**Kick-off: integrated servo motor for the desktop engraver**

We sell a three-axis CNC engraver under our own brand, and contract factories build it. Customers lose work when an axis slips unnoticed, and the separate drives and their cables cause most of our wiring faults. We need one unit per axis with motor, position feedback and drive electronics in a single body. Plan for 20,000 units a year. The engraver is mid-priced: cost matters, but a unit that loses position costs us more.

**It must fit**
- Brackets with the NEMA 23 hole pattern (47.14 mm square, M4 screws), and a gantry plate with four M4 screws on a 38 mm circle. Both have a 25 mm bore for a pilot 2.5 mm high.
- Our belt pulley: round shaft, 8 mm, 32 mm long from the mounting face.
- The space behind the bracket: 120 mm deep. Three sides have 32 mm from the shaft's axis, the fourth 65 mm, plugs included.
- At most 1.4 kg, because one axis carries another.

**It must do**
- Hold 2 N m, and give 1.4 N m for hours at engraving speed.
- Reach 2,000 rpm for rapid moves, with 0.25 N m left for friction.
- Bear a belt pull of 75 N at 20 mm from the face, and 15 N pushing the shaft in.
- Read its position to 0.1 degree, and report an alarm when it can't follow.

**Supply and signals**
- 36 V DC, at most 108 W per axis. The machine's emergency stop cuts this supply.
- 5 V pulse, direction and enable in; alarm and in-position out; all isolated from the supply.
- Customers wire it themselves. Wires must come off without opening the unit, and reversed supply leads must not destroy it.
- Basic settings can be changed without opening the unit.

**Surroundings**
- Indoors, air up to 40 °C, IP20; the machine's covers keep chips away.
- On its metal bracket the case stays below 70 °C, since people touch it.

Processes and suppliers are open.

The designer's answer:

Stations are millimetres behind the mounting face.

## What the belt and the cutter ask

The belt pulls 75 N at 20 mm in front of the face. With bearing centres at 11 and 62.5, the rear one takes 75 × 31 / 51.5 = 45 N and the front one 120 N. Torque must be there at low speed for hours, while rapid moves need speed and little torque.

## Torque without a gearbox

**1. A 50-tooth hybrid stepper, run as a servo.** On a rotor 34.86 across and 36 long, 2 N m means a shear of 2,000 / (π × 34.86² × 36 / 2) = 0.029 N/mm². From an uncooled brushless motor with few poles I would count on about a third of that. A gearbox would make up the rest, but adds play and pieces. The toothed motor drives the belt directly. Its price is torque at speed.

**2. Three phases on six poles.** A three-phase bridge needs six transistors, against eight for two phases. Each pole has eight teeth and 28 turns of 0.6 wire, and opposite poles form a phase. I estimate 1.4 N m at 2.8 A peak and 2.0 N m at 4.4 A; the bridge gives 6 A. Holding 2 N m costs 1.5 × 4.4² × 0.4 ohm = 12 W in the copper.

At 2,000 rpm the phase runs at 1,667 Hz, so its 3 mH is 31 ohm. The back-voltage is 70 V, against 21 V from the bridge. That leaves 1.5 × 21 × 70 / 31 / 209 = 0.34 N m before iron loss.

**3. Two short magnet sets.** One magnet between two long cups would have to feed twice the tooth area from the same cross-section. I use four cups of 8 mm and two ring magnets. Paired cups must stand half a tooth apart. The key lies a quarter tooth off the teeth, so turning a cup over does this with one die. The shaft is stainless 303, because a magnetic one would short the magnets.

## Keeping 0.07 mm of air

**4. Everything centres on the stator bore.** The gap is 0.07 a side. Each bell has a 34.99 spigot in the honed 35 H6 bore, turned in one chucking with its bearing seat. The rotor's teeth are ground after the cups are on the shaft, so errors in the cups' bores drop out. The belt bends the 10.55 shaft between the bearings by only about 0.003.

**5. Two 608 bearings, the rear one sprung.** A wave spring pushes forward with (1.55 − 0.7) × 56 = 48 N. That exceeds the 15 N push, so the shaft stays put. Harder knocks close the spring solid after 0.4, before the rotor can touch: it has 1.5 to the rear spigot. In the 8 mm shaft the belt causes 75 × 31 / 50 = 46 N/mm², reversed at every turn. Even tripled for the sharp shoulder behind the bearing, that is 139, against a fatigue limit of about 240 for 303.

## Knowing where the shaft is

**6. An optical disc of 1,000 lines.** A magnetic sensor at the shaft's end is cheaper. But with 50 teeth, an error of 0.5 degree is 25 electrical degrees and costs 9% of the torque. The optical disc gives 4,000 counts a turn. Its lines lie at a radius of 12.7, where 0.05 off centre would be 11 electrical degrees, so the disc is centred under a camera while its glue sets. The read gap is 0.8, and the shaft's float can only open it, to 1.2; the head reads to 1.5.

## Finding room for the drive

**7. Drive behind, terminals at the side.** Terminals on the back would need a board, headers and plugs: 1.6 + 9.2 + 8.4 = 19 mm behind station 104. That ends at 123, over the limit, and covers the cooling face. So two round boards sit behind the motor, and a third lies in a plastic pod on the free side.

**8. Heat leaves through the back.** Under its transistors the power board lies on a 1 mm pad, squeezed to 0.85 on a plateau of the die-cast housing, with fins behind it. The pod stands on a neck that keeps its floor 3 mm off the warm stator.

**9. Posts, not cables, between motor and drive.** Five posts carry the phases and a thermistor, and four carry the encoder. Two guide pins enter their holes 5 mm before the first post meets its socket. Only ten signal wires and two supply wires run to the pod, through a port in the housing's side.

**10. Protection for home wiring.** The supply passes a 4 A fuse, a MOSFET that blocks reversed leads, and a surge diode. Above 52 V the drive shorts the winding, whose inductance holds the current to about 70 / 31 = 2.3 A. Screw terminals unplug from outside, and a six-way switch shows through a window.

## Making 20,000 a year

- **Laminations:** M400-50A, 0.5 thick, from progressive dies. 80 stator sheets are laser-welded in grooves; rotor sheets lock by dimples.
- **Bells and drive housing:** die-cast A380, with draft on their walls; only fits, faces and holes are machined.
- **Shaft:** turned, milled and ground between centres.
- **Encoder hub:** turned 6061-T6.
- **Slot insulators:** moulded PA6 V0. **Pod base and cover:** moulded PC-ABS V0.
- **Thermal pad and labels:** die-cut.
- **Boards:** FR4, etched and populated.
- **Bought:** bearings, magnets, spring, shim, code disc, read head, pins, screws, connectors.

## Closing it up

1. Press cups on the shaft with the magnets between, grind the teeth, press on the bearings.
2. Weld and hone the stator, insert insulators and pins, wind the coils, solder on the winding board.
3. Put guide pins, spring and shim into the rear bell. Add stator, rotor and front bell, then tighten four M3 × 60 tie screws.
4. Screw on the read head, then push the code wheel to its shoulder.
5. Build the drive in its housing: pad, power board, spacers, control board. Push it over the guide pins and screw it on.
6. Plug the signal leads into the drive. Fit pod base and interface board, connect the leads, then add cover, plugs and labels.

For service the pod comes off first, then the drive. The motor itself isn't meant to be opened.

## Check against the brief

| Target | Verdict |
|---|---|
| Bracket, gantry plate, pulley | Met in nominal sizes: 47.14 square, M4 on 38, pilot 25 × 2.5, shaft 8 × 32. A full 25 could jam in the 25 bore, so the pilot is turned to 24.97 ± 0.01 and keeps at least 0.02 of play |
| 120 mm deep | Met: 109 at the fin tips |
| 32 mm on three sides, 65 on the fourth | Met: 28.7 over the label, 56.7 over the plugs |
| 1.4 kg | 1.25 kg estimated; to be weighed |
| 2 N m holding, 1.4 N m for hours | Designed for 2.0 and 1.4; to be tested |
| 0.25 N m at 2,000 rpm | 0.34 before iron loss, which may take 0.09 (19 W). That loss has to be worked out for 0.5 sheet at 1,667 Hz, then tested; if it is higher, the sheet must be thinner |
| 75 N and 15 N | Shaft and bearings carry them: 139 of 240 N/mm² in the shaft, preload 48 N. With the preload, the front bearing's 120 N counts as about 160, and its 3,300 N rating gives over 8,000 million turns. The rotor's clearance under the belt's pull is to be tested |
| 0.1 degree | Resolution 0.09; accuracy to be tested |
| Alarm | To be tested by stalling the shaft |
| 108 W | Output at most about 70 W, copper 22 W at 6 A; iron and drive losses to be tested |
| Isolated signals, reversed leads | Provided; to be tested |
| Wires and settings from outside | Met: three plugs draw off the pod, and a 17 × 6 window bares the switch's keys |
| IP20 | Met: no opening admits a 12.5 mm ball |
| Case below 70 °C | About 55 °C estimated before iron loss; to be tested |
| Mid-priced | Not costed; needs quotes before release |

Weak spots, of which I accept only the unsealed front, since the machine's covers keep chips away:
- With every play taken up one way, I estimate the rotor 0.072 off centre in a gap that is then 0.078. That margin is too thin to count as clear and needs testing first; if the rotor touches, its teeth must be ground smaller, at a cost in torque.
- Without power only the detent torque holds the shaft, and the encoder forgets its position, so the machine must home again. On the vertical axis an emergency stop could let the head sink on to a hand. That axis is missed for now: I don't release the servo for it until the machine has a balance spring, which takes room and money, and the head stays up with the supply cut. The spring's force and place have to be worked out from the head's weight and travel, which the brief doesn't give. The model still lacks this spring.
- There is no brake resistor. While the winding is shorted, the drive doesn't control the torque. This stays open until the fastest stop's energy is worked out: if it lifts the rail to 52 V, a resistor or a gentler stop is needed.
- The front is unsealed and relies on the bearing's shield.

design.py (build123d, millimetres) builds the pieces and their assembly, and ends with product, the parts list, where each made piece names the folder of its shop programs. Its other words: bodies: what moves as one, the first standing still; joins: how the copies of a body hold; joints: a tree, each at 0 in the pose drawn; cables: drawn only; order: each copy with the way it comes from, and how far; show: about six seconds of the product at work; stands: false if it is held, hung or bolted down; mounted: what a wall, door or bench holds; part_of: the larger machine; in_place: wound, tied or threaded where it sits; yearly: how many are made in a year; spec: the ratings, loads, sizes and flows of such a product; drives: what moves each axis; tools: tool points with their payload; tolerances: datums, sizes and fits that matter, by piece. Part 1 of 2:

FILE: design.py
"""Integrated closed-loop stepper servo: 57 mm frame, three phases, 2 N m, with encoder and drive in one body.

A station is a distance behind the flange face. Pieces round the shaft have z along it, rearward, x toward the pod and y down.
Boards have their parts on +z and y up. The pod's pieces have x rearward, y up and z away from the motor.
"""

from math import cos, radians, sin, sqrt, tan

from build123d import *


# Frame
FRAME = 57
AXIS_HEIGHT = FRAME / 2
RELIEF, RELIEF_R, LOBE_R = 9.3, 4.4, 2  # corner reliefs behind the flange
FRONT_BELL_L, STACK_L, REAR_BELL_L, HOUSING_L = 17, 40, 21, 26
STACK_AT = FRONT_BELL_L
REAR_BELL_AT = STACK_AT + STACK_L
HOUSING_AT = REAR_BELL_AT + REAR_BELL_L
BACK_AT = HOUSING_AT + HOUSING_L
DRAFT, CORE_DRAFT, ROOT_R = 1, 2, 0.8
EDGE_BREAK, LEAD_IN = 0.5, 0.4
SCREW_NEAR, SCREW_FAR = 16, 25
TIE_SCREWS = [(-SCREW_NEAR, -SCREW_FAR), (SCREW_FAR, -SCREW_NEAR), (SCREW_NEAR, SCREW_FAR), (-SCREW_FAR, SCREW_NEAR)]
HOUSING_SCREWS = [(x, y) for y in (-SCREW_FAR, SCREW_FAR) for x in (-SCREW_NEAR, SCREW_NEAR)]
M3_CLEAR, M25_CLEAR = 3.4, 2.7
TAP_DRILL = {2.5: 2.05, 3: 2.5, 4: 3.3}

# Front bell
FLANGE_T, FLANGE_R = 5, 3
MOUNT_PITCH, MOUNT_D = 47.14, 5  # NEMA 23 hole pattern
FACE_PCD, FACE_THREAD, FACE_DRILL = 38, 6.5, 8.5  # four M4
FACE_HOLES = [(FACE_PCD / 2 * cos(radians(a)), FACE_PCD / 2 * sin(radians(a))) for a in range(45, 360, 90)]
FACE_BOSS_D, FACE_BOSS_TO = 7.5, 11
PILOT_D, PILOT_H, MOUTH_D = 24.97, 2.5, 21.5  # the pilot enters a 25 bore
RING_D, RING_DEPTH = 38.5, 0.2  # fine ring in the face
POCKET_W, POCKET_DEPTH, POCKET_MOUTH_R = 6.5, 2.7, 1
LIP_D, LIP_AT = 19, 6
FRONT_WEB = 4.5

# Both bells
WINDING_ROOM_R, HUB_R = 26.2, 17.8
HUB_GROOVE_R, HUB_GROOVE_W, HUB_GROOVE_DEPTH = 14.4, 2.8, 10
SPIGOT_D, SPIGOT_H = 34.99, 1
SPIGOT_POSITION = 0.025  # to the bearing seat; both are turned in one chucking

# Bearings 608
BEARING_BORE, BEARING_D, BEARING_W = 8, 22, 7
BALL_CIRCLE, BALL_D = 15, 3.5
FRONT_BEARING_AT = 7.5
SLIDING_SEAT_D = 22.01
SHIM_T, SHIM_ID, SHIM_OD = 0.3, 16, 21.9  # DIN 988, 16 x 22; its thickness is picked to give the spring its room
WAVE_H, WAVE_T, WAVE_ID, WAVE_OD = 0.7, 0.3, 16.4, 21.6  # the spring goes solid before rotor or code disc can touch

# Stator
SHEET = 0.5
STATOR_SHEETS = round(STACK_L / SHEET)  # stacked to height, and pressed to STACK_L within 0.1 in the welding jig
BORE_D, POLES, POLE_W = 35, 6, 8.4
POLE_ANGLE = 360 / POLES
SHOE_R, YOKE_R, SLOT_LEAN, SLOT_MOUTH = 20.1, 25, 20, 2.1  # from each flank of a pole, shoe and yoke lean back toward the bore
TEETH, POLE_TEETH, TOOTH_GAP, GAP_DEPTH = 50, 8, 1.35, 0.7
TOOTH_ANGLE = 360 / TEETH
WELD_GROOVE_D = 1.4
LINER_PLAY, LINER_WALL, LINER_L, LINER_DRAFT, LINER_CORNER_R = 0.05, 0.75, 19.5, 0.5, 0.6
END_PLATE, END_RIM, RIM_LAP, STANDOFF_D, STANDOFF_H = 0.8, 5.4, 0.3, 1.8, 7.4
WIRE_D, COIL_INSET, COIL_BUILD = 0.6, 1, 4.4
PIN_R, PIN_PITCH, PIN_D, PIN_L, PIN_SUNK, PIN_GRIP, PIN_BLOCK_W = 19.6, 5.6, 1, 8, 4, 0.05, 2.3
WINDING_BOARD_ID, WINDING_BOARD_OD, WINDING_BOARD_T, PIN_HOLE_D = 36.9, 50.4, 1, 1.25

# Headers with square posts, which mate as the drive goes on
POST_PITCH, POST_W, POST_HOLE_D, STRIP, FUNNEL = 2.54, 0.64, 1, 2.5, 0.6
PHASE_R, PHASE_WAYS, PHASE_TAIL, PHASE_SOCKET_H, PHASE_MATED = 20.6, 5, 1, 8.5, 4
ENCODER_WAYS, ENCODER_SOCKET_H, ENCODER_MATED = 4, 5, 3

# Rotor
AIR_GAP = 0.07
ROTOR_D, ROTOR_BORE, ROTOR_BORE_BAND = BORE_D - 2 * AIR_GAP, 10.5, 0.025
KEY_W, KEY_R, KEY_OFFSET = 3, 4.25, TOOTH_ANGLE / 4  # a cup that is turned over on its key stands half a tooth from the others
DIMPLES, DIMPLE_R, DIMPLE_D, DIMPLE_H, DIMPLE_GRIP = 4, 12, 2.5, 0.25, 0.02
CUP_SHEETS = 16  # the die measures its strip, and closes each cup within half a sheet of CUP_L
CUP_L = CUP_SHEETS * SHEET
MAGNET_D, MAGNET_BORE, MAGNET_T = 32, 10.7, 2
ROTOR_AT, REAR_BEARING_AT = 18.5, 59  # both are shoulders of the shaft
SET_L = 2 * CUP_L + MAGNET_T
SETS_AT = [ROTOR_AT, ROTOR_AT + SET_L]
CUPS = [(SETS_AT[0], False), (SETS_AT[0] + CUP_L + MAGNET_T, True), (SETS_AT[1], True), (SETS_AT[1] + CUP_L + MAGNET_T, False)]  # station, turned over: north, south, south, north

# Rear bell
REAR_ROOM_DEPTH, REAR_WEB, SHAFT_HOLE_D = 10.5, 3, 13
SEAT_DEPTH = REAR_BEARING_AT + BEARING_W + SHIM_T + WAVE_H - REAR_BELL_AT
FLOOR_AT = REAR_BELL_AT + REAR_ROOM_DEPTH + REAR_WEB
ENCODER_ROOM_R, REGISTER_D, REGISTER_H, REGISTER_PLAY = 24.6, 53, 1.2, 0.06
TIE_THREAD, TIE_DRILL, CASE_THREAD, CASE_DRILL = 7.5, 9.5, 10.5, 12.5
PHASE_SLOT_L, PHASE_SLOT_W = 14.2, 4
HEAD_X, HEAD_PAD_W, HEAD_PAD_H = -18, 6, 1
HEAD_SCREWS, HEAD_PEGS = ([(HEAD_X, side * y) for side in (-1, 1)] for y in (10, 5.5))
HEAD_PEG_D, HEAD_PEG_REAM, HEAD_PEG_DRILL_D, HEAD_PEG_DRILL = 2, 2.2, 1.85, 2.7
GUIDES = [(side * SCREW_FAR, side * SCREW_NEAR) for side in (-1, 1)]  # ISO 2338 pins
GUIDE_D, GUIDE_L, GUIDE_SUNK, GUIDE_GRIP, GUIDE_DRILL_D, GUIDE_DRILL, GUIDE_CLEAR = 3, 16, 7, 0.02, 2.8, 8, 3.2
BELL_LAND_X, BELL_LAND_D, BELL_SCREW_DEPTH = 28.2, 9.525, 7

# Encoder
HEAD_W, HEAD_NEAR, HEAD_FAR, HEAD_H, EAR_T, READ_GAP = 14, 10, 21, 3, 2, 0.8  # the head reads across 0.5 to 1.5; the shaft's float opens the gap
DISC_D, DISC_T = 29, 0.5
DISC_AT = FLOOR_AT + HEAD_PAD_H + HEAD_H + READ_GAP
HUB_L, HUB_D, HUB_BORE = 8, 12, 6
COLLAR_D, COLLAR_FROM, COLLAR_T = 15, 1.5, 1
HUB_AT = DISC_AT + DISC_T - COLLAR_FROM  # a shoulder of the shaft
SET_SCREW_AT = 80.2

# Shaft
SHAFT_OUT, SHAFT_D, CENTRE_D, CENTRE_DEPTH = 32, 7.99, 2.8, 1.4  # 8 h7
JOURNAL_D, SHOULDER_D, KNURL_D, NECK_D, STUB_D = 8.005, 12.4, 10.55, 7.9, 5.99  # journals 8 k5
JOURNAL_AT, SHOULDER_AT = FRONT_BEARING_AT - 0.5, FRONT_BEARING_AT + BEARING_W
JOURNAL_TO, SHAFT_END_AT = REAR_BEARING_AT + BEARING_W + 0.5, 82
SEAT_LEAD, SEAT_LEAD_L, SHAFT_BREAK = 0.25, 1, 0.3
KEYWAY_R, KEYWAY_AT = 4.15, ROTOR_AT - KEY_W / 2
FLAT_AT, FLAT_HEIGHT = 77.5, 2

# Drive housing
CREASE = 9
FIN_PITCH, FIN_T, FIN_H, FIN_DRAFT, FIN_ROOT_R = 4.2, 2, 5, 3, 0.5
LONG_FINS, SHORT_FINS, SHORT_FIN_L = 8, 4, 24
WINDOW_X, WINDOW_AT, WINDOW_L, WINDOW_W, WINDOW_R = -2, 94, 17, 6, 0.8
ROOM_R, ROOM_DRAFT, FLOOR_T, BAY_W, BAY_TOP = 26.2, 1.2, 2.5, 24.6, 26.5
LOBE_CORE_D, LOBE_CORE_DEPTH = 3.6, 12
LOBE_CORES = [(x, -y) for x, y in GUIDES]
GUIDE_HOLE_DEPTH = GUIDE_L - GUIDE_SUNK + 1
PORT_AT, PORT_L, PORT_W, LAND_X = 88, 14, 16, 27.9  # cable port and land under the pod
POD_SCREW_Y = 11.5
POD_SCREWS, BELL_SCREWS = ([(station, side * POD_SCREW_Y) for station in stations for side in (-1, 1)] for stations in ((83.5, 97.5), (62.5,)))

# Drive boards
BOARD_T, BOARD_R, SPACER_L, POST_D = 1.6, 25, 11, 6
POSTS = [(x, y) for y in (-14.5, 14.5) for x in (-14.5, 14.5)]
POWER_AT = 98.7  # underside
CONTROL_AT = POWER_AT - BOARD_T - SPACER_L
SWITCH_LIFT = 1.7  # the power board goes in this much low, then its keys rise into the window
SWITCH_Y, SWITCH_TAB = 24, 25.5
PAD_L, PAD_W, PAD_T, PAD_GAP, BRIDGE_Y = 33, 7, 1, 0.85, -7.3
STACK_Y, SIGHT_HOLE_D = 12.3, 8
PHASE_NOTCH_W, PHASE_NOTCH_Y = 15, -16.5
SUPPLY_PADS, LEAD_HOLE_D = [(21, -4), (21, -6.8)], 1.2
CONTROL_LINK_X = 20.4  # in line with the port

# Pod
POD_X, POD_AT, POD_L, POD_W, POD_H = 31.5, 70, 68, 50, 17
POD_NOSE_R, POD_TAIL_R, POD_EDGE_R, POD_SEAM, SEAM_BREAK = 10.5, 3, 2, 3.5, 0.3
POD_WALL, POD_LIP, POD_LIP_H, POD_LIP_PLAY = 1.8, 1, 1.3, 0.25
NECK_FROM, NECK_TO, NECK_W, NECK_H = 9, 32, 33.4, POD_X - LAND_X
POD_POSTS = [(x, side * y) for x, y in ((-15.5, 14), (24, 17.5)) for side in (-1, 1)]
POD_POST_D, POD_PILOT_D, POD_PILOT_DEPTH, POD_FOOT = 4.8, 1.7, 7.5, 2.95
WELL_D, WELL_BORE = 8.8, 5.8
BOARD_POSTS, BOARD_PEGS = ([(x, side * y) for side in (-1, 1)] for x, y in ((-21, 18.5), (-15.5, 19.3)))
BOARD_PILOT_DEPTH, BOARD_POST_FOOT, BOARD_PEG_D, BOARD_PEG_H, PEG_POST_D, PEG_PLAY = 5.8, 1.2, 2, 2.4, 3.2, 0.2
TUBE_D, TUBE_BORE, TUBE_FLOOR, TUBE_HOLE_D = 6.8, 4.6, 1.8, 2.4
INTERFACE_Z, INTERFACE_GAP = 6, 2.8
NOTCH_FROM, NOTCH_LOW, NOTCH_HIGH = 10.5, -11.5, 10
POD_LINK, SUPPLY_SOCKET = (3.5, 4.2), (-1.5, -8.1)
PEG_D, PEG_OFFSET = 3, 4.32  # Micro-Fit 3.0 right-angle header
TERMINALS = {"signal": (-23.2, 0, 90, 8, 3.81), "status": (-6.3, -18.3, 0, 2, 3.81), "power": (13.7, -18.3, 0, 2, 5.08),
             "tuning": (-2, 17.4, 0, 3, 3.81)}  # x, y, turn, ways, pitch
TERMINAL_BACK, TERMINAL_FRONT, TERMINAL_H, TERMINAL_END = 3, 4.25, 9.2, 2.6  # MCV 1.5 headers
PLUG_L, PLUG_W, PLUG_NOSE, PLUG_GAP = 16.1, 11.1, 7.7, 0.4  # MC 1.5 plugs
OPENING_PLAY = 0.3
LAMPS, LAMP_HOLE_D = [(8, 19), (8, 14)], 3.5

# Labels: length, width, station of the middle
FILM, FILM_R = 0.2, 1
MOTOR_LABEL, SWITCH_LABEL, POD_LABEL = (53.5, 32.5, 30), (15, 28, 95.5), (43, 10.5, 67.5)

ON_TOP = (Align.CENTER, Align.CENTER, Align.MIN)


def slope(depth, angle):
    return depth * tan(radians(angle))


def section(*points):
    """Half a section through the z axis; a point is radius, z and, if it is rounded, its corner radius."""
    with BuildSketch(Plane.XZ) as sketch:
        Polygon(*[p[:2] for p in points], align=None)
        for p in points:
            if len(p) == 3:
                fillet(sketch.vertices().sort_by_distance((p[0], p[1], 0))[0], p[2])
    return sketch.sketch


def body_outline(z=0):
    """The square of the body, with its corners relieved for the mounting screws."""
    with BuildSketch(Plane.XY.offset(z)) as sketch:
        Rectangle(FRAME, FRAME)
        with GridLocations(FRAME, FRAME, 2, 2):
            RectangleRounded(2 * RELIEF, 2 * RELIEF, RELIEF_R, mode=Mode.SUBTRACT)
        fillet([v for v in sketch.vertices() if max(abs(v.X), abs(v.Y)) > FRAME / 2 - 0.01], LOBE_R)
    return sketch.sketch


def winding_room(face, floor):
    """The ring that a bell leaves free for the end turns, from its joint face down to its floor."""
    lean = slope(abs(floor - face), CORE_DRAFT)
    return section((HUB_R, face), (HUB_R + lean, floor, ROOT_R), (WINDING_ROOM_R - lean, floor, ROOT_R), (WINDING_ROOM_R, face))


def hub_groove(top, way):
    """The cored groove between a bell's bearing ring and its spigot."""
    half, floor = HUB_GROOVE_W / 2, top + way * HUB_GROOVE_DEPTH
    narrow = half - slope(HUB_GROOVE_DEPTH, CORE_DRAFT)
    return section((HUB_GROOVE_R - half, top), (HUB_GROOVE_R - narrow, floor, ROOT_R), (HUB_GROOVE_R + narrow, floor, ROOT_R), (HUB_GROOVE_R + half, top))


def blind_hole(d, depth, drill_d, drill, z=0, way=1):
    """A blind tapped or reamed hole from z, with the drill's run-on and point."""
    r = drill_d / 2
    points = [(0, 0), (d / 2, 0), *([(d / 2, depth), (r, depth)] if d > drill_d else []), (r, drill), (0, drill + r / tan(radians(59)))]
    with BuildPart() as hole:
        revolve(section(*[(a, z + way * b) for a, b in points]), Axis.Z)
    return hole.part


def tapped_hole(d, thread, drill, z=0, way=1):
    return blind_hole(d, thread, TAP_DRILL[d], drill, z, way)


def make_front_bell():
    top = FRONT_BELL_L + SPIGOT_H
    with BuildPart() as bell:
        with BuildSketch(Plane.XY.offset(FLANGE_T)):
            RectangleRounded(FRAME, FRAME, FLANGE_R)
        extrude(amount=-FLANGE_T, taper=1.5 * DRAFT)
        # Pinwheel of open pockets for the tie screws' heads, with rounded mouths
        with BuildSketch():
            with PolarLocations(0, 4):
                with Locations((-SCREW_NEAR, -SCREW_FAR - POCKET_W / 2)):
                    SlotCenterToCenter(POCKET_W, POCKET_W, rotation=90)
        extrude(amount=POCKET_DEPTH, taper=CORE_DRAFT, mode=Mode.SUBTRACT)
        flanks = bell.edges().filter_by_position(Axis.Z, 0.1, POCKET_DEPTH / 2 + 0.1)
        fillet([edge for edge in flanks if max(abs(edge.center().X), abs(edge.center().Y)) > FRAME / 2 - EDGE_BREAK], POCKET_MOUTH_R)
        chamfer(bell.edges().group_by(Axis.Z)[0], EDGE_BREAK)
        extrude(body_outline(FLANGE_T), FRONT_BELL_L - FLANGE_T, taper=DRAFT)
        revolve(winding_room(FRONT_BELL_L, FRONT_WEB), Axis.Z, mode=Mode.SUBTRACT)
        # Bosses behind the four M4 holes
        with BuildSketch(Plane.XY.offset(FRONT_WEB)):
            with Locations(FACE_HOLES):
                Circle(FACE_BOSS_D / 2)
        extrude(amount=FACE_BOSS_TO - FRONT_WEB, taper=CORE_DRAFT)
        # Ring in the face, pilot and the spigot that centres the stator
        revolve(section((RING_D / 2 - RING_DEPTH, 0), (RING_D / 2, RING_DEPTH), (RING_D / 2 + RING_DEPTH, 0)), Axis.Z, mode=Mode.SUBTRACT)
        revolve(section((0, -PILOT_H), (PILOT_D / 2 - 0.3, -PILOT_H), (PILOT_D / 2, 0.3 - PILOT_H), (PILOT_D / 2, 0), (0, 0)), Axis.Z)
        revolve(section((0, FRONT_BELL_L), (SPIGOT_D / 2, FRONT_BELL_L), (SPIGOT_D / 2, top - 0.3), (SPIGOT_D / 2 - 0.3, top), (0, top)), Axis.Z)
        revolve(hub_groove(top, -1), Axis.Z, mode=Mode.SUBTRACT)
        # Mouth, lip and the seat of the 608 bearing, 22 H6
        seat = BEARING_D / 2
        revolve(section((0, -PILOT_H), (MOUTH_D / 2, -PILOT_H), (MOUTH_D / 2, LIP_AT), (LIP_D / 2, LIP_AT), (LIP_D / 2, FRONT_BEARING_AT), (seat, FRONT_BEARING_AT),
                        (seat, top - LEAD_IN), (seat + LEAD_IN, top), (0, top)), Axis.Z, mode=Mode.SUBTRACT)
        with Locations(TIE_SCREWS):
            Hole(M3_CLEAR / 2)
        with GridLocations(MOUNT_PITCH, MOUNT_PITCH, 2, 2):
            Hole(MOUNT_D / 2)
        hole = tapped_hole(4, FACE_THREAD, FACE_DRILL)
        with Locations(FACE_HOLES):
            add(hole, mode=Mode.SUBTRACT)
    return bell.part


def rear_bell_blank():
    """The rear bell before it is drilled."""
    floor, top, seat = FLOOR_AT - REAR_BELL_AT, REAR_BELL_L + REGISTER_H, SLIDING_SEAT_D / 2
    register = (REGISTER_D - REGISTER_PLAY) / 2
    with BuildPart() as bell:
        extrude(body_outline(SEAM_BREAK), REAR_BELL_L - SEAM_BREAK, taper=DRAFT)
        chamfer(bell.edges().group_by(Axis.Z)[-1], EDGE_BREAK)
        extrude(body_outline(SEAM_BREAK), -SEAM_BREAK, taper=45)
        revolve(winding_room(0, REAR_ROOM_DEPTH), Axis.Z, mode=Mode.SUBTRACT)
        # Spigot into the stator, register into the drive housing
        revolve(section((0, -SPIGOT_H), (SPIGOT_D / 2 - 0.3, -SPIGOT_H), (SPIGOT_D / 2, 0.3 - SPIGOT_H), (SPIGOT_D / 2, 0), (0, 0)), Axis.Z)
        revolve(section((0, REAR_BELL_L), (register, REAR_BELL_L), (register, top - 0.3), (register - 0.3, top), (0, top)), Axis.Z)
        revolve(hub_groove(-SPIGOT_H, 1), Axis.Z, mode=Mode.SUBTRACT)
        # Sliding seat of the 608 bearing, shaft hole and encoder room
        revolve(section((0, -SPIGOT_H), (seat + LEAD_IN, -SPIGOT_H), (seat, LEAD_IN - SPIGOT_H), (seat, SEAT_DEPTH), (SHAFT_HOLE_D / 2, SEAT_DEPTH), (SHAFT_HOLE_D / 2, floor),
                        (ENCODER_ROOM_R - slope(top - floor, CORE_DRAFT), floor, ROOT_R), (ENCODER_ROOM_R, top), (0, top)), Axis.Z, mode=Mode.SUBTRACT)
        # Faced pad for the read head
        with BuildSketch(Plane.XY.offset(floor)):
            with Locations((HEAD_X, 0)):
                SlotCenterToCenter(2 * HEAD_SCREWS[1][1], HEAD_PAD_W, rotation=90)
        extrude(amount=HEAD_PAD_H, taper=2 * CORE_DRAFT)
        # Slot that the phase header passes, wider where it enters
        with BuildSketch(Plane.XY.offset(REAR_ROOM_DEPTH - ROOT_R)):
            with Locations((0, PHASE_R)):
                RectangleRounded(PHASE_SLOT_L, PHASE_SLOT_W, 1)
        extrude(amount=REAR_WEB + ROOT_R, taper=2 * CORE_DRAFT, mode=Mode.SUBTRACT)
    return bell.part


def make_rear_bell():
    pad, guide = FLOOR_AT + HEAD_PAD_H - REAR_BELL_AT, GUIDE_D - GUIDE_GRIP
    holes = [(TIE_SCREWS, tapped_hole(3, TIE_THREAD, TIE_DRILL)), (HOUSING_SCREWS, tapped_hole(3, CASE_THREAD, CASE_DRILL, REAR_BELL_L, -1)),
             (GUIDES, blind_hole(guide, GUIDE_SUNK, GUIDE_DRILL_D, GUIDE_DRILL, REAR_BELL_L, -1)), (HEAD_PEGS, blind_hole(HEAD_PEG_D, HEAD_PEG_REAM, HEAD_PEG_DRILL_D, HEAD_PEG_DRILL, pad, -1))]
    blank = rear_bell_blank()
    with BuildPart() as bell:
        add(blank)
        for places, hole in holes:
            with Locations(places):
                add(hole, mode=Mode.SUBTRACT)
        with Locations(HEAD_SCREWS):
            Hole(2.5 / 2)
        # Two spot faces with M2.5 for the pod's front feet
        for d, depth in ((BELL_LAND_D, 1), (2.5, -BELL_SCREW_DEPTH)):
            with BuildSketch(Plane.YZ.offset(BELL_LAND_X)):
                with Locations([(y, station - REAR_BELL_AT) for station, y in BELL_SCREWS]):
                    Circle(d / 2)
            extrude(amount=depth, mode=Mode.SUBTRACT)
    return bell.part


def housing_room():
    """The drive housing's inside: round, with a bay under the switch window."""
    with BuildPart() as room:
        depth = HOUSING_L - FLOOR_T
        with BuildSketch():
            Circle(ROOM_R)
        extrude(amount=depth, taper=ROOM_DRAFT)
        with BuildSketch():
            with Locations((0, -BAY_TOP / 2)):
                RectangleRounded(BAY_W, BAY_TOP, 1.5)
        extrude(amount=depth, taper=ROOM_DRAFT)
        chamfer(room.edges().group_by(Axis.Z)[-1], ROOT_R / 2)
    return room.part


def switch_window(inner):
    """The window over the setting switch, from the outside down to a height above the axis."""
    with BuildPart() as window:
        with BuildSketch(Plane((WINDOW_X, -FRAME / 2, WINDOW_AT - HOUSING_AT), (1, 0, 0), (0, 1, 0))):
            RectangleRounded(WINDOW_L, WINDOW_W, WINDOW_R)
        extrude(amount=FRAME / 2 - inner, taper=CORE_DRAFT)
    return window.part


def cable_port(inner):
    """The port toward the pod, from the outside in to a distance from the axis"""
    with BuildPart() as port:
        with BuildSketch(Plane((FRAME / 2, 0, PORT_AT - HOUSING_AT), (0, 1, 0), (-1, 0, 0))):
            RectangleRounded(PORT_W + 0.4, PORT_L + 0.4, 1.5)
        extrude(amount=FRAME / 2 - inner, taper=CORE_DRAFT)
    return port.part


def housing_shell():
    """The drive housing with all that the die forms along the shaft."""
    floor, posts = HOUSING_L - FLOOR_T, POWER_AT - HOUSING_AT
    back_width = FRAME - 2 * slope(HOUSING_L - CREASE, DRAFT) - 0.1
    room = housing_room()
    with BuildPart() as shell:
        extrude(body_outline(CREASE), -CREASE, taper=1.5 * DRAFT)
        extrude(body_outline(CREASE), HOUSING_L - CREASE, taper=DRAFT)
        add(room, mode=Mode.SUBTRACT)
        with BuildSketch():
            with Locations(LOBE_CORES):
                Circle(LOBE_CORE_D / 2)
        extrude(amount=LOBE_CORE_DEPTH, taper=CORE_DRAFT, mode=Mode.SUBTRACT)
        # Cooling fins
        with BuildSketch(Plane.XY.offset(HOUSING_L)):
            with GridLocations(0, FIN_PITCH, 1, LONG_FINS):
                Rectangle(back_width, FIN_T)
            with GridLocations(0, FIN_PITCH * (LONG_FINS + SHORT_FINS / 2), 1, 2):
                with GridLocations(0, FIN_PITCH, 1, SHORT_FINS // 2):
                    Rectangle(SHORT_FIN_L, FIN_T)
        extrude(amount=FIN_H, taper=FIN_DRAFT)
        back = shell.faces().filter_by(Plane.XY).filter_by_position(Axis.Z, HOUSING_L - 0.01, HOUSING_L + 0.01)[0]
        fillet([edge for root in back.inner_wires() for edge in root.edges().filter_by(Axis.X)], FIN_ROOT_R)
        with BuildSketch(Plane.XY.offset(HOUSING_L)):
            with Locations([(x, y / abs(y) * FIN_PITCH * (LONG_FINS - 1) / 2) for x, y in POSTS]):
                Circle(2.4)
        extrude(amount=FIN_H, taper=FIN_DRAFT)
        # Posts for the power board, and the plateau under its transistors
        with BuildSketch(Plane.XY.offset(floor)):
            with Locations(POSTS):
                Circle(POST_D / 2)
        extrude(amount=posts - floor, taper=FIN_DRAFT)
        with BuildSketch(Plane.XY.offset(floor)):
            with Locations((0, -BRIDGE_Y)):
                RectangleRounded(PAD_L + 1, PAD_W + 0.4, 1.5)
        extrude(amount=posts + PAD_GAP - floor, taper=FIN_DRAFT)
    return shell.part


def make_drive_housing():
    shell, window, port = housing_shell(), switch_window(25), cable_port(23)
    guide_hole = blind_hole(GUIDE_CLEAR, GUIDE_HOLE_DEPTH, GUIDE_CLEAR, GUIDE_HOLE_DEPTH)
    with BuildPart() as housing:
        add(shell)
        add([window, port], mode=Mode.SUBTRACT)
        # Register for the rear bell
        revolve(section((0, 0), (REGISTER_D / 2 + 0.3, 0), (REGISTER_D / 2, 0.3), (REGISTER_D / 2, REGISTER_H + 0.3), (0, REGISTER_H + 0.3)), Axis.Z, mode=Mode.SUBTRACT)
        # Flat land for the pod, with four M2.5
        with BuildSketch(Plane.YZ.offset(LAND_X)):
            Rectangle(FRAME, 4 * HOUSING_L)
        extrude(amount=1, mode=Mode.SUBTRACT)
        with BuildSketch(Plane.YZ.offset(LAND_X)):
            with Locations([(y, station - HOUSING_AT) for station, y in POD_SCREWS]):
                Circle(2.5 / 2)
        extrude(amount=-6.5, mode=Mode.SUBTRACT)
        with Locations(HOUSING_SCREWS):
            Hole(M3_CLEAR / 2)
        with Locations(POSTS):
            Hole(2.5 / 2)
        # Holes for the guide pins, with lead-ins
        with Locations(GUIDES):
            add(guide_hole, mode=Mode.SUBTRACT)
            Cone(GUIDE_CLEAR / 2 + LEAD_IN, GUIDE_CLEAR / 2, LEAD_IN, align=ON_TOP, mode=Mode.SUBTRACT)
    return housing.part


def slot_wall(r, inset, off):
    """The back of the shoes or the face of the yoke in the slot above the pole on the x axis: at one flank, in the middle, at the other flank.

    It starts r from the axis; inset is the distance from the flanks, off the distance outward from this wall.
    """
    corner = Vector(r + off / cos(radians(SLOT_LEAN)) - slope(inset, SLOT_LEAN), POLE_W / 2 + inset)
    half = radians(POLE_ANGLE / 2)
    middle = (corner.X + slope(corner.Y, SLOT_LEAN)) / (cos(half) + slope(sin(half), SLOT_LEAN))
    return [corner, Vector(middle, 0).rotate(Axis.Z, POLE_ANGLE / 2), Vector(corner.X, -corner.Y).rotate(Axis.Z, POLE_ANGLE)]


def slot_corners(inset=0):
    """A winding slot, between the flanks, shoes and yoke of two poles."""
    return [(p.X, p.Y) for p in slot_wall(YOKE_R, inset, -inset) + slot_wall(SHOE_R, inset, inset)[::-1]]


def wall_ring(r, inset, off):
    """That wall of all the slots, carried on straight across the poles."""
    return [tuple(p.rotate(Axis.Z, k * POLE_ANGLE))[:2] for k in range(POLES) for p in slot_wall(r, inset, off)]


def make_stator_lamination():
    groove_r = (FRAME / 2 - RELIEF + RELIEF_R) * sqrt(2) - RELIEF_R
    outline, gaps = body_outline(), (POLE_TEETH - 2) * TOOTH_ANGLE
    with BuildPart() as sheet:
        with BuildSketch():
            add(outline)
            Circle(BORE_D / 2, mode=Mode.SUBTRACT)
            with PolarLocations(0, POLES):
                Polygon(*slot_corners(), align=None, mode=Mode.SUBTRACT)
            with PolarLocations(SHOE_R, POLES, POLE_ANGLE / 2):
                Rectangle(6, SLOT_MOUTH, mode=Mode.SUBTRACT)
            # Eight teeth on each pole, at the rotor's pitch
            with PolarLocations(0, POLES):
                with PolarLocations(BORE_D / 2 + GAP_DEPTH - TOOTH_GAP / 2, POLE_TEETH - 1, -gaps / 2, gaps, endpoint=True):
                    Circle(TOOTH_GAP / 2, mode=Mode.SUBTRACT)
            with Locations(TIE_SCREWS):
                Circle(M3_CLEAR / 2, mode=Mode.SUBTRACT)
            # Grooves for the weld seams along the stack
            with PolarLocations(groove_r, 4, 45):
                Circle(WELD_GROOVE_D / 2, mode=Mode.SUBTRACT)
        extrude(amount=SHEET)
    return sheet.part


def rotor_sheet(pierced):
    """Fifty teeth, and a key on the x axis. Half-sheared dimples lock each sheet into the next; the last of a cup is pierced for them."""
    with BuildPart() as sheet:
        with BuildSketch():
            Circle(ROTOR_D / 2)
            Circle(ROTOR_BORE / 2, mode=Mode.SUBTRACT)
            with Locations((KEY_R, 0)):
                Rectangle(2, KEY_W, align=(Align.MIN, Align.CENTER))
            with PolarLocations(ROTOR_D / 2, TEETH, KEY_OFFSET + TOOTH_ANGLE / 2):
                SlotOverall(2 * GAP_DEPTH, TOOTH_GAP, mode=Mode.SUBTRACT)
        extrude(amount=SHEET)
        with PolarLocations(DIMPLE_R, DIMPLES, 45):
            Cylinder(DIMPLE_D / 2, SHEET if pierced else DIMPLE_H, align=ON_TOP, mode=Mode.SUBTRACT)
        if not pierced:
            with BuildSketch(Plane.XY.offset(SHEET)):
                with PolarLocations(DIMPLE_R, DIMPLES, 45):
                    Circle((DIMPLE_D + DIMPLE_GRIP) / 2)
            extrude(amount=DIMPLE_H)
    return sheet.part


def make_rotor_lamination():
    return rotor_sheet(False)


def make_rotor_end_lamination():
    return rotor_sheet(True)


def terminal_pins():
    """Two on each pole, pole by pole."""
    return [Vector(PIN_R, side * PIN_PITCH / 2).rotate(Axis.Z, k * POLE_ANGLE) for k in range(POLES) for side in (-1, 1)]


def needle_mouths():
    """The ways of the winding needle through the insulator's inner rim and liners."""
    with BuildPart() as mouths:
        with BuildSketch(Plane.XY.offset(END_RIM)):
            with PolarLocations(SHOE_R, POLES, POLE_ANGLE / 2):
                Rectangle(5, SLOT_MOUTH + 2 * slope(END_RIM + LINER_L, LINER_DRAFT))
        extrude(amount=-END_RIM - LINER_L, taper=LINER_DRAFT)
    return mouths.part


def make_slot_insulator():
    """An end plate with two rims that hold the end turns, and a liner down each slot; z = 0 lies on the stack."""
    inside, mouths = LINER_PLAY + LINER_WALL, needle_mouths()
    with BuildPart() as insulator:
        # The rims lap over the yoke and the shoes
        with BuildSketch():
            Polygon(*wall_ring(YOKE_R, 0, RIM_LAP / 2), align=None)
        extrude(amount=END_RIM, taper=LINER_DRAFT)
        with BuildSketch():
            Polygon(*wall_ring(SHOE_R, 0, -RIM_LAP), align=None)
        extrude(amount=END_RIM, taper=-LINER_DRAFT, mode=Mode.SUBTRACT)
        with BuildPart(mode=Mode.SUBTRACT):
            with BuildSketch(Plane.XY.offset(END_PLATE)):
                Polygon(*wall_ring(YOKE_R, LINER_WALL, -LINER_WALL), align=None)
            extrude(amount=END_RIM - END_PLATE, taper=-LINER_DRAFT)
            with BuildSketch(Plane.XY.offset(END_PLATE)):
                Polygon(*wall_ring(SHOE_R, LINER_WALL, LINER_WALL), align=None)
            extrude(amount=END_RIM - END_PLATE, taper=LINER_DRAFT, mode=Mode.SUBTRACT)
        # Liners of one wall from end to end
        with BuildSketch() as liners:
            with PolarLocations(0, POLES):
                Polygon(*slot_corners(LINER_PLAY), align=None)
            fillet(liners.vertices(), LINER_CORNER_R)
        extrude(amount=-LINER_L, taper=LINER_DRAFT)
        with BuildSketch(Plane.XY.offset(END_PLATE)):
            with PolarLocations(0, POLES):
                Polygon(*slot_corners(inside), align=None)
        extrude(amount=-LINER_L - END_PLATE, taper=LINER_DRAFT, mode=Mode.SUBTRACT)
        add(mouths, mode=Mode.SUBTRACT)
        # On each shoe a block for two terminal pins, with a standoff for the winding board; the front insulator's stay empty
        with BuildSketch():
            with PolarLocations(PIN_R, POLES):
                SlotCenterToCenter(PIN_PITCH, PIN_BLOCK_W, rotation=90)
        extrude(amount=END_RIM, taper=LINER_DRAFT)
        with BuildSketch(Plane.XY.offset(END_RIM)):
            with PolarLocations(PIN_R, POLES):
                Circle(STANDOFF_D / 2)
        extrude(amount=STANDOFF_H - END_RIM, taper=CORE_DRAFT)
        with BuildSketch(Plane.XY.offset(END_RIM)):
            with Locations(terminal_pins()):
                Circle((PIN_D - PIN_GRIP) / 2)
        extrude(amount=-PIN_SUNK, mode=Mode.SUBTRACT)
    return insulator.part


def make_coil():
    """Seven layers of four turns round a pole on the x axis, all coils the same way; z = 0 is the stack's middle. Drawn as one bundle with its two ends"""
    near, far = slot_wall(SHOE_R, COIL_INSET, COIL_INSET)[0], slot_wall(YOKE_R, COIL_INSET, -COIL_INSET)[0]
    wing = Vector(-slope(COIL_BUILD + 1, SLOT_LEAN), COIL_BUILD + 1)
    side = [(p.X, p.Y) for p in (far, far + wing, near + wing, near)]
    core_l, wrap = STACK_L + 2 * (END_PLATE + LINER_PLAY), STACK_L / 2 + END_RIM + LINER_PLAY
    pins, middle = terminal_pins()[:2], (near.X + far.X) / 2
    with BuildPart() as coil:
        with BuildSketch():
            Polygon(*side, *[(x, -y) for x, y in side[::-1]], align=None)
        extrude(amount=STACK_L, both=True)
        with BuildSketch(Plane.YZ):
            RectangleRounded(2 * (near.Y + COIL_BUILD), core_l + 2 * COIL_BUILD, COIL_BUILD + 0.5)
            Rectangle(2 * near.Y, core_l, mode=Mode.SUBTRACT)
        extrude(amount=FRAME / 2, mode=Mode.INTERSECT)
        # Each end rises from the bundle, crosses the rim and is wrapped twice round its pin
        for pin in pins:
            with Locations((middle, pin.Y, wrap - 1)):
                Cylinder(WIRE_D / 2, 1 + 2 * WIRE_D, align=ON_TOP)
            with Locations(Pos(PIN_R, pin.Y, wrap + WIRE_D) * Rot(0, 90, 0)):
                Cylinder(WIRE_D / 2 - 0.01, middle - PIN_R, align=ON_TOP)
            with Locations((PIN_R, pin.Y, wrap)):
                Cylinder(PIN_D / 2 + WIRE_D, 2 * WIRE_D, align=ON_TOP)
                Cylinder(PIN_D / 2 + 0.02, 2 * WIRE_D, align=ON_TOP, mode=Mode.SUBTRACT)
    return coil.part


def make_shaft():
    """The origin lies in the flange face. Bearings, cups and code wheel each go on to a shoulder; the cups' seat is knurled, and its crests are ground to size."""
    end, journal, shoulder, seat, neck, stub = (d / 2 for d in (SHAFT_D, JOURNAL_D, SHOULDER_D, KNURL_D, NECK_D, STUB_D))
    with BuildPart() as shaft:
        revolve(section((0, CENTRE_DEPTH - SHAFT_OUT), (CENTRE_D / 2, -SHAFT_OUT), (end - EDGE_BREAK, -SHAFT_OUT), (end, EDGE_BREAK - SHAFT_OUT), (end, JOURNAL_AT), (journal, JOURNAL_AT),
                        (journal, SHOULDER_AT), (shoulder - SHAFT_BREAK, SHOULDER_AT), (shoulder, SHOULDER_AT + SHAFT_BREAK), (shoulder, ROTOR_AT),
                        (seat, ROTOR_AT), (seat, REAR_BEARING_AT - SEAT_LEAD_L), (seat - SEAT_LEAD, REAR_BEARING_AT), (journal, REAR_BEARING_AT),
                        (journal, JOURNAL_TO), (neck, JOURNAL_TO), (neck, HUB_AT - SHAFT_BREAK), (neck - SHAFT_BREAK, HUB_AT), (stub, HUB_AT),
                        (stub, SHAFT_END_AT - SHAFT_BREAK), (stub - SHAFT_BREAK, SHAFT_END_AT), (CENTRE_D / 2, SHAFT_END_AT), (0, SHAFT_END_AT - CENTRE_DEPTH)), Axis.Z)
        # Keyway that clocks the cups, open at the rear
        with BuildSketch(Plane.YZ.offset(KEYWAY_R)):
            with Locations((0, (KEYWAY_AT + JOURNAL_TO) / 2)):
                SlotOverall(JOURNAL_TO - KEYWAY_AT, KEY_W, rotation=90)
        extrude(amount=shoulder, mode=Mode.SUBTRACT)
        # Flat for the encoder hub's set screw
        with Locations((FLAT_HEIGHT, 0, FLAT_AT)):
            Box(STUB_D, STUB_D, SHAFT_END_AT - FLAT_AT, align=(Align.MIN, Align.CENTER, Align.MIN), mode=Mode.SUBTRACT)
    return shaft.part


def ring(outside, bore, thick):
    with BuildPart() as part:
        with BuildSketch():
            Circle(outside / 2)
            Circle(bore / 2, mode=Mode.SUBTRACT)
        extrude(amount=thick)
    return part.part


def make_ring_magnet():
    return ring(MAGNET_D, MAGNET_BORE, MAGNET_T)


def make_bearing_inner_ring():
    with BuildPart() as inner:
        with BuildSketch():
            Circle(12.5 / 2)
            Circle(BEARING_BORE / 2, mode=Mode.SUBTRACT)
        extrude(amount=BEARING_W)
        chamfer(inner.edges().filter_by(GeomType.CIRCLE), 0.2)
        with Locations((0, 0, BEARING_W / 2)):
            Torus(BALL_CIRCLE / 2, BALL_D / 2 + 0.02, mode=Mode.SUBTRACT)
    return inner.part


def make_bearing_outer_ring():
    """With two sunk shields, and its balls as one ring"""
    r, race, shield = BEARING_D / 2, 9.2, 6.55
    with BuildPart() as outer:
        revolve(section((shield, 0.3), (race, 0.3), (race, 0), (r - 0.3, 0), (r, 0.3), (r, BEARING_W - 0.3), (r - 0.3, BEARING_W), (race, BEARING_W), (race, BEARING_W - 0.3), (shield, BEARING_W - 0.3)), Axis.Z)
        with Locations((0, 0, BEARING_W / 2)):
            Torus(BALL_CIRCLE / 2, BALL_D / 2)
    return outer.part


def make_shim():
    return ring(SHIM_OD, SHIM_ID, SHIM_T)


def make_wave_spring():
    """Three waves, 1.55 high when free, 56 N a millimetre; drawn 0.2 higher than its room, since it presses"""
    rise = (WAVE_H + 0.2 - WAVE_T) / 2
    with BuildPart() as spring:
        for start in (0, 180):
            sections = []
            for angle in range(start, start + 181, 10):
                out = Vector(1, 0, 0).rotate(Axis.Z, angle)
                middle = out * (WAVE_OD + WAVE_ID) / 4 + Vector(0, 0, WAVE_H / 2 + rise * cos(radians(3 * angle)))
                sections.append(Face.make_rect((WAVE_OD - WAVE_ID) / 2, WAVE_T, Plane(middle, out, out.cross(Vector(0, 0, 1)))))
            loft(sections)
    return spring.part


def make_encoder_hub():
    r, bore, collar = HUB_D / 2, HUB_BORE / 2, COLLAR_D / 2
    with BuildPart() as hub:
        revolve(section((bore + 0.3, 0), (r - 0.3, 0), (r, 0.3), (r, COLLAR_FROM), (collar, COLLAR_FROM), (collar, COLLAR_FROM + COLLAR_T), (r, COLLAR_FROM + COLLAR_T),
                        (r, HUB_L), (bore, HUB_L), (bore, 0.3)), Axis.Z)
        with BuildSketch(Plane.YZ):
            with Locations((0, SET_SCREW_AT - HUB_AT)):
                Circle(2.5 / 2)
        extrude(amount=r, mode=Mode.SUBTRACT)
    return hub.part


def make_code_disc():
    return ring(DISC_D, HUB_D + 0.04, DISC_T)


def make_read_head():
    """Lamp and sensor look up at the code disc. Two pegs locate it, two ears take its screws, four posts rise to the control board; the origin lies on the shaft's axis."""
    tips = CONTROL_AT - BOARD_T - ENCODER_SOCKET_H + ENCODER_MATED - FLOOR_AT - HEAD_PAD_H
    posts = header(ENCODER_WAYS, 0, tips - HEAD_H, [0])
    with BuildPart() as head:
        with BuildSketch():
            with Locations((HEAD_X, 0)):
                SlotCenterToCenter(2 * HEAD_SCREWS[1][1], 5, rotation=90)
        extrude(amount=EAR_T)
        with BuildSketch():
            with Locations((-(HEAD_NEAR + HEAD_FAR) / 2, 0)):
                RectangleRounded(HEAD_FAR - HEAD_NEAR, HEAD_W, 1)
        extrude(amount=HEAD_H)
        with BuildSketch():
            with Locations(HEAD_PEGS):
                Circle(HEAD_PEG_D / 2 - 0.015)
        extrude(amount=LEAD_IN - HEAD_PEG_REAM)
        chamfer(head.edges().group_by(Axis.Z)[0], 0.3)
        with Locations(Pos(HEAD_X, 0, HEAD_H) * Rot(0, 0, 90)):
            add(posts)
        with Locations(HEAD_SCREWS):
            Hole(M25_CLEAR / 2)
    return head.part


def phase_posts():
    return [Vector((k - (PHASE_WAYS - 1) / 2) * POST_PITCH, PHASE_R) for k in range(PHASE_WAYS)]


def make_winding_board():
    with BuildPart() as board:
        with BuildSketch():
            Circle(WINDING_BOARD_OD / 2)
            Circle(WINDING_BOARD_ID / 2, mode=Mode.SUBTRACT)
            with Locations(terminal_pins()):
                Circle(PIN_HOLE_D / 2, mode=Mode.SUBTRACT)
            with Locations(phase_posts()):
                Circle(POST_HOLE_D / 2, mode=Mode.SUBTRACT)
        extrude(amount=WINDING_BOARD_T)
    return board.part


def make_power_board():
    with BuildPart() as board:
        with BuildSketch():
            Circle(BOARD_R)
            with Locations((0, SWITCH_LIFT)):
                Circle(BOARD_R, mode=Mode.INTERSECT)
            with Locations((0, SWITCH_TAB / 2)):
                RectangleRounded(BAY_W - 2, SWITCH_TAB, 1)
            with Locations(POSTS):
                Circle(M25_CLEAR / 2, mode=Mode.SUBTRACT)
            with Locations(SUPPLY_PADS):
                Circle(LEAD_HOLE_D / 2, mode=Mode.SUBTRACT)
        extrude(amount=BOARD_T)
    return board.part


def make_control_board():
    with BuildPart() as board:
        with BuildSketch():
            Circle(BOARD_R)
            Circle(SIGHT_HOLE_D / 2, mode=Mode.SUBTRACT)
            # Notch for the phase header
            with Locations((0, PHASE_NOTCH_Y)):
                RectangleRounded(PHASE_NOTCH_W, BOARD_R, 1.5, align=(Align.CENTER, Align.MAX), mode=Mode.SUBTRACT)
            with Locations(POSTS):
                Circle(M25_CLEAR / 2, mode=Mode.SUBTRACT)
        extrude(amount=BOARD_T)
    return board.part


def pod_outline(z, inset=0):
    with BuildSketch(Plane.XY.offset(z)) as sketch:
        Rectangle(POD_L - 2 * inset, POD_W - 2 * inset)
        fillet(sketch.vertices().group_by(Axis.X)[0], POD_NOSE_R - inset)
        fillet(sketch.vertices().group_by(Axis.X)[-1], max(POD_TAIL_R - inset, 1))
    return sketch.sketch


def make_interface_board():
    outline = pod_outline(0, INTERFACE_GAP)
    with BuildPart() as board:
        with BuildSketch():
            add(outline)
            # Notch through which the leads rise
            with Locations((NOTCH_FROM, NOTCH_LOW)):
                RectangleRounded(POD_L, NOTCH_HIGH - NOTCH_LOW, 1.5, align=Align.MIN, mode=Mode.SUBTRACT)
            with Locations(POD_POSTS + BOARD_POSTS):
                Circle(TUBE_HOLE_D / 2, mode=Mode.SUBTRACT)
            with Locations(BOARD_PEGS):
                Circle((BOARD_PEG_D + PEG_PLAY) / 2, mode=Mode.SUBTRACT)
            with Locations((SUPPLY_SOCKET[0] + PEG_OFFSET, SUPPLY_SOCKET[1])):
                Circle(PEG_D / 2, mode=Mode.SUBTRACT)
        extrude(amount=BOARD_T)
    return board.part


def make_pod_base():
    lip_out = POD_WALL + POD_LIP_PLAY
    neck_l, neck_x = NECK_TO - NECK_FROM, (NECK_FROM + NECK_TO) / 2
    post, peg, tip = PEG_POST_D / 2, BOARD_PEG_D / 2, INTERFACE_Z + BOARD_PEG_H
    with BuildPart() as peg_post:
        revolve(section((0, POD_WALL / 2), (post, POD_WALL / 2), (post - slope(INTERFACE_Z, DRAFT / 2), INTERFACE_Z), (peg, INTERFACE_Z), (peg, tip - LEAD_IN), (peg - LEAD_IN, tip), (0, tip)), Axis.Z)
    with BuildPart() as base:
        extrude(pod_outline(POD_SEAM), -POD_SEAM, taper=DRAFT)
        fillet(base.edges().group_by(Axis.Z)[0], POD_EDGE_R)
        # Lip that locates the cover
        extrude(pod_outline(POD_SEAM, lip_out), POD_LIP_H, taper=DRAFT)
        extrude(pod_outline(POD_SEAM + POD_LIP_H, lip_out + POD_LIP), POD_WALL - POD_SEAM - POD_LIP_H, taper=DRAFT, mode=Mode.SUBTRACT)
        # Neck that seats on the drive housing and holds the pod's floor off the warm stator
        with BuildSketch():
            with Locations((neck_x, 0)):
                RectangleRounded(neck_l, NECK_W, 3)
        extrude(amount=-NECK_H, taper=DRAFT)
        with BuildSketch(Plane.XY.offset(POD_WALL)):
            with Locations((neck_x, 0)):
                RectangleRounded(neck_l - 2 * POD_WALL, NECK_W - 2 * POD_WALL, 1.5)
        extrude(amount=-NECK_H, taper=DRAFT, mode=Mode.SUBTRACT)
        with BuildSketch(Plane.XY.offset(-NECK_H)):
            with Locations((PORT_AT - POD_AT + 0.5, 0)):
                RectangleRounded(PORT_L - 1, PORT_W, 1.5)
            with Locations([(station - POD_AT, y) for station, y in POD_SCREWS]):
                Circle(M25_CLEAR / 2)
        extrude(amount=POD_WALL, mode=Mode.SUBTRACT)
        # Two hollow feet that are screwed to the rear bell, and take the pull of the signal plug
        wells, land = [(station - POD_AT, y) for station, y in BELL_SCREWS], BELL_LAND_X - POD_X
        for z, d, mode in ((0, WELL_D, Mode.ADD), (POD_WALL, WELL_BORE, Mode.SUBTRACT)):
            with BuildSketch(Plane.XY.offset(z)):
                with Locations(wells):
                    Circle(d / 2)
            extrude(amount=land, taper=DRAFT, mode=mode)
        with Locations(wells):
            Hole(M25_CLEAR / 2)
        # Posts under the board, for the cover's screws and for its own two; under a push the front pair bears on the stator
        for places, foot, pilot in ((POD_POSTS, POD_FOOT, POD_PILOT_DEPTH), (BOARD_POSTS, BOARD_POST_FOOT, BOARD_PILOT_DEPTH)):
            for height in (INTERFACE_Z, -foot):
                with BuildSketch():
                    with Locations(places):
                        Circle(POD_POST_D / 2)
                extrude(amount=height, taper=DRAFT)
            with BuildSketch(Plane.XY.offset(INTERFACE_Z)):
                with Locations(places):
                    Circle(POD_PILOT_D / 2)
            extrude(amount=-pilot, taper=DRAFT / 2, mode=Mode.SUBTRACT)
        # Pegs that locate the board
        with Locations(BOARD_PEGS):
            add(peg_post.part)
    return base.part


def terminal_length(name):
    *_, ways, pitch = TERMINALS[name]
    return (ways - 1) * pitch + 2 * TERMINAL_END


def make_pod_cover():
    board_top, roof = INTERFACE_Z + BOARD_T, POD_H - POD_WALL
    with BuildPart() as room:
        extrude(pod_outline(POD_SEAM, POD_WALL), roof - POD_SEAM, taper=DRAFT)
        fillet(room.edges().group_by(Axis.Z)[-1], 0.5)
    with BuildPart() as cover:
        extrude(pod_outline(POD_SEAM), POD_H - POD_SEAM, taper=DRAFT)
        fillet(cover.edges().group_by(Axis.Z)[-1], POD_EDGE_R)
        chamfer(cover.edges().group_by(Axis.Z)[0], SEAM_BREAK)
        add(room.part, mode=Mode.SUBTRACT)
        # Tubes that sink the screws and hold the board down
        with BuildSketch(Plane.XY.offset(roof)):
            with Locations(POD_POSTS):
                Circle(TUBE_D / 2 + 0.2)
        extrude(amount=board_top - roof, taper=DRAFT)
        with BuildSketch(Plane.XY.offset(POD_H)):
            with Locations(POD_POSTS):
                Circle(TUBE_BORE / 2 + 0.1)
        extrude(amount=board_top + TUBE_FLOOR - POD_H, taper=DRAFT, mode=Mode.SUBTRACT)
        with Locations(POD_POSTS):
            Hole(TUBE_HOLE_D / 2)
        # Openings for terminals, tuning socket and lamps, with lead-ins on the inside
        for more, height, taper in ((0, POD_WALL, 0), (LEAD_IN, LEAD_IN, 45)):
            play = OPENING_PLAY + more
            with BuildSketch(Plane.XY.offset(roof)):
                for name, (x, y, turn, *_) in TERMINALS.items():
                    with Locations(Location((x, y), turn) * Pos(0, (TERMINAL_FRONT - TERMINAL_BACK) / 2)):
                        RectangleRounded(terminal_length(name) + 2 * play, TERMINAL_FRONT + TERMINAL_BACK + 2 * play, 0.5 + more)
                with Locations(LAMPS):
                    Circle(LAMP_HOLE_D / 2 + more)
            extrude(amount=height, taper=taper, mode=Mode.SUBTRACT)
    return cover.part


def film(length, width, thick=FILM):
    with BuildPart() as part:
        with BuildSketch():
            RectangleRounded(length, width, FILM_R)
        extrude(amount=thick)
    return part.part

def make_thermal_pad():
    return film(PAD_L, PAD_W, PAD_T)


def make_motor_label():
    return film(*MOTOR_LABEL[:2])


def make_pod_label():
    return film(*POD_LABEL[:2])


def make_switch_label():
    with BuildPart() as label:
        with BuildSketch():
            RectangleRounded(*SWITCH_LABEL[:2], FILM_R)
            with Locations((WINDOW_AT - SWITCH_LABEL[2], -WINDOW_X)):
                RectangleRounded(WINDOW_W, WINDOW_L, WINDOW_R, mode=Mode.SUBTRACT)
        extrude(amount=FILM)
    return label.part


# Bought fasteners and electrical parts, without their contacts and solder pins


def pan_screw(d, length, head_d, head_h, tip=None):
    """A pan head with a cross recess; tip is the length of a tapping screw's point."""
    r, point = d / 2, tip or 0.12 * d
    with BuildPart() as screw:
        revolve(section((0, -length), (0.2 if tip else r - point, -length), (r, point - length), (r, 0), (head_d / 2, 0), (head_d / 2, head_h, head_h / 2), (0, head_h)), Axis.Z)
        for turn in (0, 90):
            with BuildSketch(Plane.XY.offset(head_h)):
                Rectangle(0.55 * head_d, 0.14 * head_d, rotation=turn)
            with BuildSketch(Plane.XY.offset(0.3 * head_h)):
                Rectangle(0.2 * head_d, 0.1 * head_d, rotation=turn)
            loft(mode=Mode.SUBTRACT)
    return screw.part


def make_tie_screw():
    return pan_screw(3, 60, 5.6, 2.4)


def make_housing_screw():
    return pan_screw(3, 35, 5.6, 2.4)


def make_short_screw():
    return pan_screw(2.5, 6, 5, 2.1)


def make_interface_screw():
    return pan_screw(2.2, 6.5, 4.2, 1.8, 1.8)


def chamfered_pin(d, length):
    with BuildPart() as pin:
        Cylinder(d / 2, length, align=ON_TOP)
        chamfer(pin.edges().filter_by(GeomType.CIRCLE), 0.3)
    return pin.part


def make_guide_pin():
    return chamfered_pin(GUIDE_D, GUIDE_L)


def make_terminal_pin():
    return chamfered_pin(PIN_D, PIN_L)


def make_cover_screw():
    return pan_screw(2.2, 9.5, 4.2, 1.8, 1.8)


def make_set_screw():
    with BuildPart() as screw:
        revolve(section((0, -4), (0.95, -4), (1.25, -3.7), (1.25, 0), (0, 0)), Axis.Z)
        with BuildSketch():
            RegularPolygon(0.65, 6, major_radius=False)
        extrude(amount=-1.2, mode=Mode.SUBTRACT)
    return screw.part


def make_board_spacer():
    with BuildPart() as spacer:
        with BuildSketch():
            RegularPolygon(4.5 / 2, 6, major_radius=False)
        extrude(amount=SPACER_L)
        with BuildSketch():
            Circle(2.5 / 2)
        extrude(amount=-6)
        with Locations((0, 0, SPACER_L)):
            Hole(2.5 / 2, 6)
    return spacer.part


def make_setting_switch():
    """Six piano keys toward +y; the origin is the middle of the front row of pins."""
    with BuildPart() as switch:
        with Locations((0, 1.6, 0)):
            Box(16.8, 10.8, 7, align=(Align.CENTER, Align.MAX, Align.MIN))
        for key, height in enumerate((3, 3, 3, 1.2, 1.2, 1.2)):
            with Locations(((key - 2.5) * 2.54, 2.5, height)):
                Box(1.6, 1.8, 2.2, align=ON_TOP)
    return switch.part


def shroud(length, width, height, mouth, depth, middle=0):
    """A socket that stands on z = 0, with a keyed mouth (length, width) in its top."""
    with BuildPart() as socket:
        with Locations((0, middle, 0)):
            Box(length, width, height, align=ON_TOP)
        with Locations((0, middle, height - depth)):
            add(keyed_nose(mouth, depth), mode=Mode.SUBTRACT)
    return socket.part


def keyed_nose(mouth, depth):
    """What enters a socket: two bevelled corners let it in one way only."""
    with BuildPart() as nose:
        with BuildSketch() as sketch:
            Rectangle(*mouth)
            chamfer(sketch.vertices().group_by(Axis.Y)[0], mouth[1] / 4)
        extrude(amount=depth)
    return nose.part


def plug(length, width, height, mouth, depth, latch=False):
    """A plug whose shoulder lies on z = 0."""
    nose = keyed_nose(mouth, depth)
    with BuildPart() as part:
        Box(length, width, height, align=ON_TOP)
        with Locations((0, 0, -depth)):
            add(nose)
        if latch:
            with Locations((0, width / 2 + 0.6, 0)):
                Box(3, 1.2, height - 1, align=ON_TOP)
    return part.part


STACK_SOCKET_H, FIT_H, FIT_PLUG_H, FIT_W, SH_L, SH_PLUG_L, SH_H = 4.4, 9.9, 7.4, 4.4, 4.25, 2, 2.9


def make_stack_socket():
    return shroud(13.2, 3.1, STACK_SOCKET_H, (12, 1.8), 3)


def make_stack_header():
    return plug(12.8, 3.4, SPACER_L - STACK_SOCKET_H, (12, 1.8), 3)


def header(ways, start, end, strips):
    """A row of pointed square posts along x, in strips that stand at the given heights."""
    with BuildPart() as part:
        with BuildSketch(Plane.XY.offset(start)):
            with GridLocations(POST_PITCH, 0, ways, 1):
                Rectangle(POST_W, POST_W)
        extrude(amount=end - start)
        chamfer(part.edges().group_by(Axis.Z)[-1], POST_W / 4)
        with Locations([(0, 0, z) for z in strips]):
            Box(ways * POST_PITCH, STRIP, STRIP, align=ON_TOP)
    return part.part


def socket_strip(ways, height, depth):
    """A row of contacts along x, each behind a funnel."""
    with BuildPart() as part:
        Box(ways * POST_PITCH + 0.5, STRIP, height, align=ON_TOP)
        for size, amount, taper in ((POST_W, depth + 1, 0), (POST_W + 2 * FUNNEL, FUNNEL, 45)):
            with BuildSketch(Plane.XY.offset(height)):
                with GridLocations(POST_PITCH, 0, ways, 1):
                    Rectangle(size, size)
            extrude(amount=-amount, taper=taper, mode=Mode.SUBTRACT)
    return part.part


def make_phase_header():
    """z = 0 lies on the winding board."""
    mouth = POWER_AT - BOARD_T - PHASE_SOCKET_H - REAR_BELL_AT - STANDOFF_H - WINDING_BOARD_T
    return header(PHASE_WAYS, -WINDING_BOARD_T - PHASE_TAIL, mouth + PHASE_MATED, [0, mouth - STRIP - 1])


def make_phase_socket():
    return socket_strip(PHASE_WAYS, PHASE_SOCKET_H, PHASE_MATED)


def make_supply_socket():
    return shroud(9.7, FIT_W, FIT_H, (6, 3), 6.5)


def make_supply_plug():
    return plug(6.9, FIT_W - 0.4, FIT_PLUG_H, (6, 3), 6.5, latch=True)


def make_link_socket():
    return shroud(12, SH_H, SH_L, (10.6, 1.9), 3)


def make_link_plug():
    return plug(11, SH_H - 0.3, SH_PLUG_L, (10.6, 1.9), 3)


def make_encoder_socket():
    return socket_strip(ENCODER_WAYS, ENCODER_SOCKET_H, ENCODER_MATED)


def terminal_header(name):
    length = terminal_length(name)
    return shroud(length, TERMINAL_FRONT + TERMINAL_BACK, TERMINAL_H, (length - 1.8, 5.4), PLUG_NOSE, (TERMINAL_FRONT - TERMINAL_BACK) / 2)


def terminal_plug(name):
    """Wires enter at the top; the clamping screws face +y."""
    *_, ways, pitch = TERMINALS[name]
    middle, nose = (TERMINAL_FRONT - TERMINAL_BACK) / 2, keyed_nose((terminal_length(name) - 1.8, 5.4), PLUG_NOSE + PLUG_GAP)
    with BuildPart() as part:
        with Locations((0, -TERMINAL_BACK, PLUG_GAP)):
            Box((ways - 1) * pitch + 4.6, PLUG_W, PLUG_L - PLUG_NOSE - PLUG_GAP, align=(Align.CENTER, Align.MIN, Align.MIN))
        chamfer(part.edges().filter_by(Axis.X).group_by(Axis.Z)[-1].sort_by(Axis.Y)[-1], 1)
        with Locations((0, middle, -PLUG_NOSE)):
            add(nose)
        with BuildSketch(Plane.XY.offset(PLUG_L - PLUG_NOSE)):
            with GridLocations(pitch, 0, ways, 1):
                Rectangle(2.6, 3, align=(Align.CENTER, Align.MIN))
        extrude(amount=-6, mode=Mode.SUBTRACT)
        with BuildSketch(Plane.XZ.offset(TERMINAL_BACK - PLUG_W)):
            with Locations((0, 4.2)):
                with GridLocations(pitch, 0, ways, 1):
                    Circle(1.4)
        extrude(amount=2, mode=Mode.SUBTRACT)
    return part.part


def make_signal_header():
    return terminal_header("signal")


def make_signal_plug():
    return terminal_plug("signal")
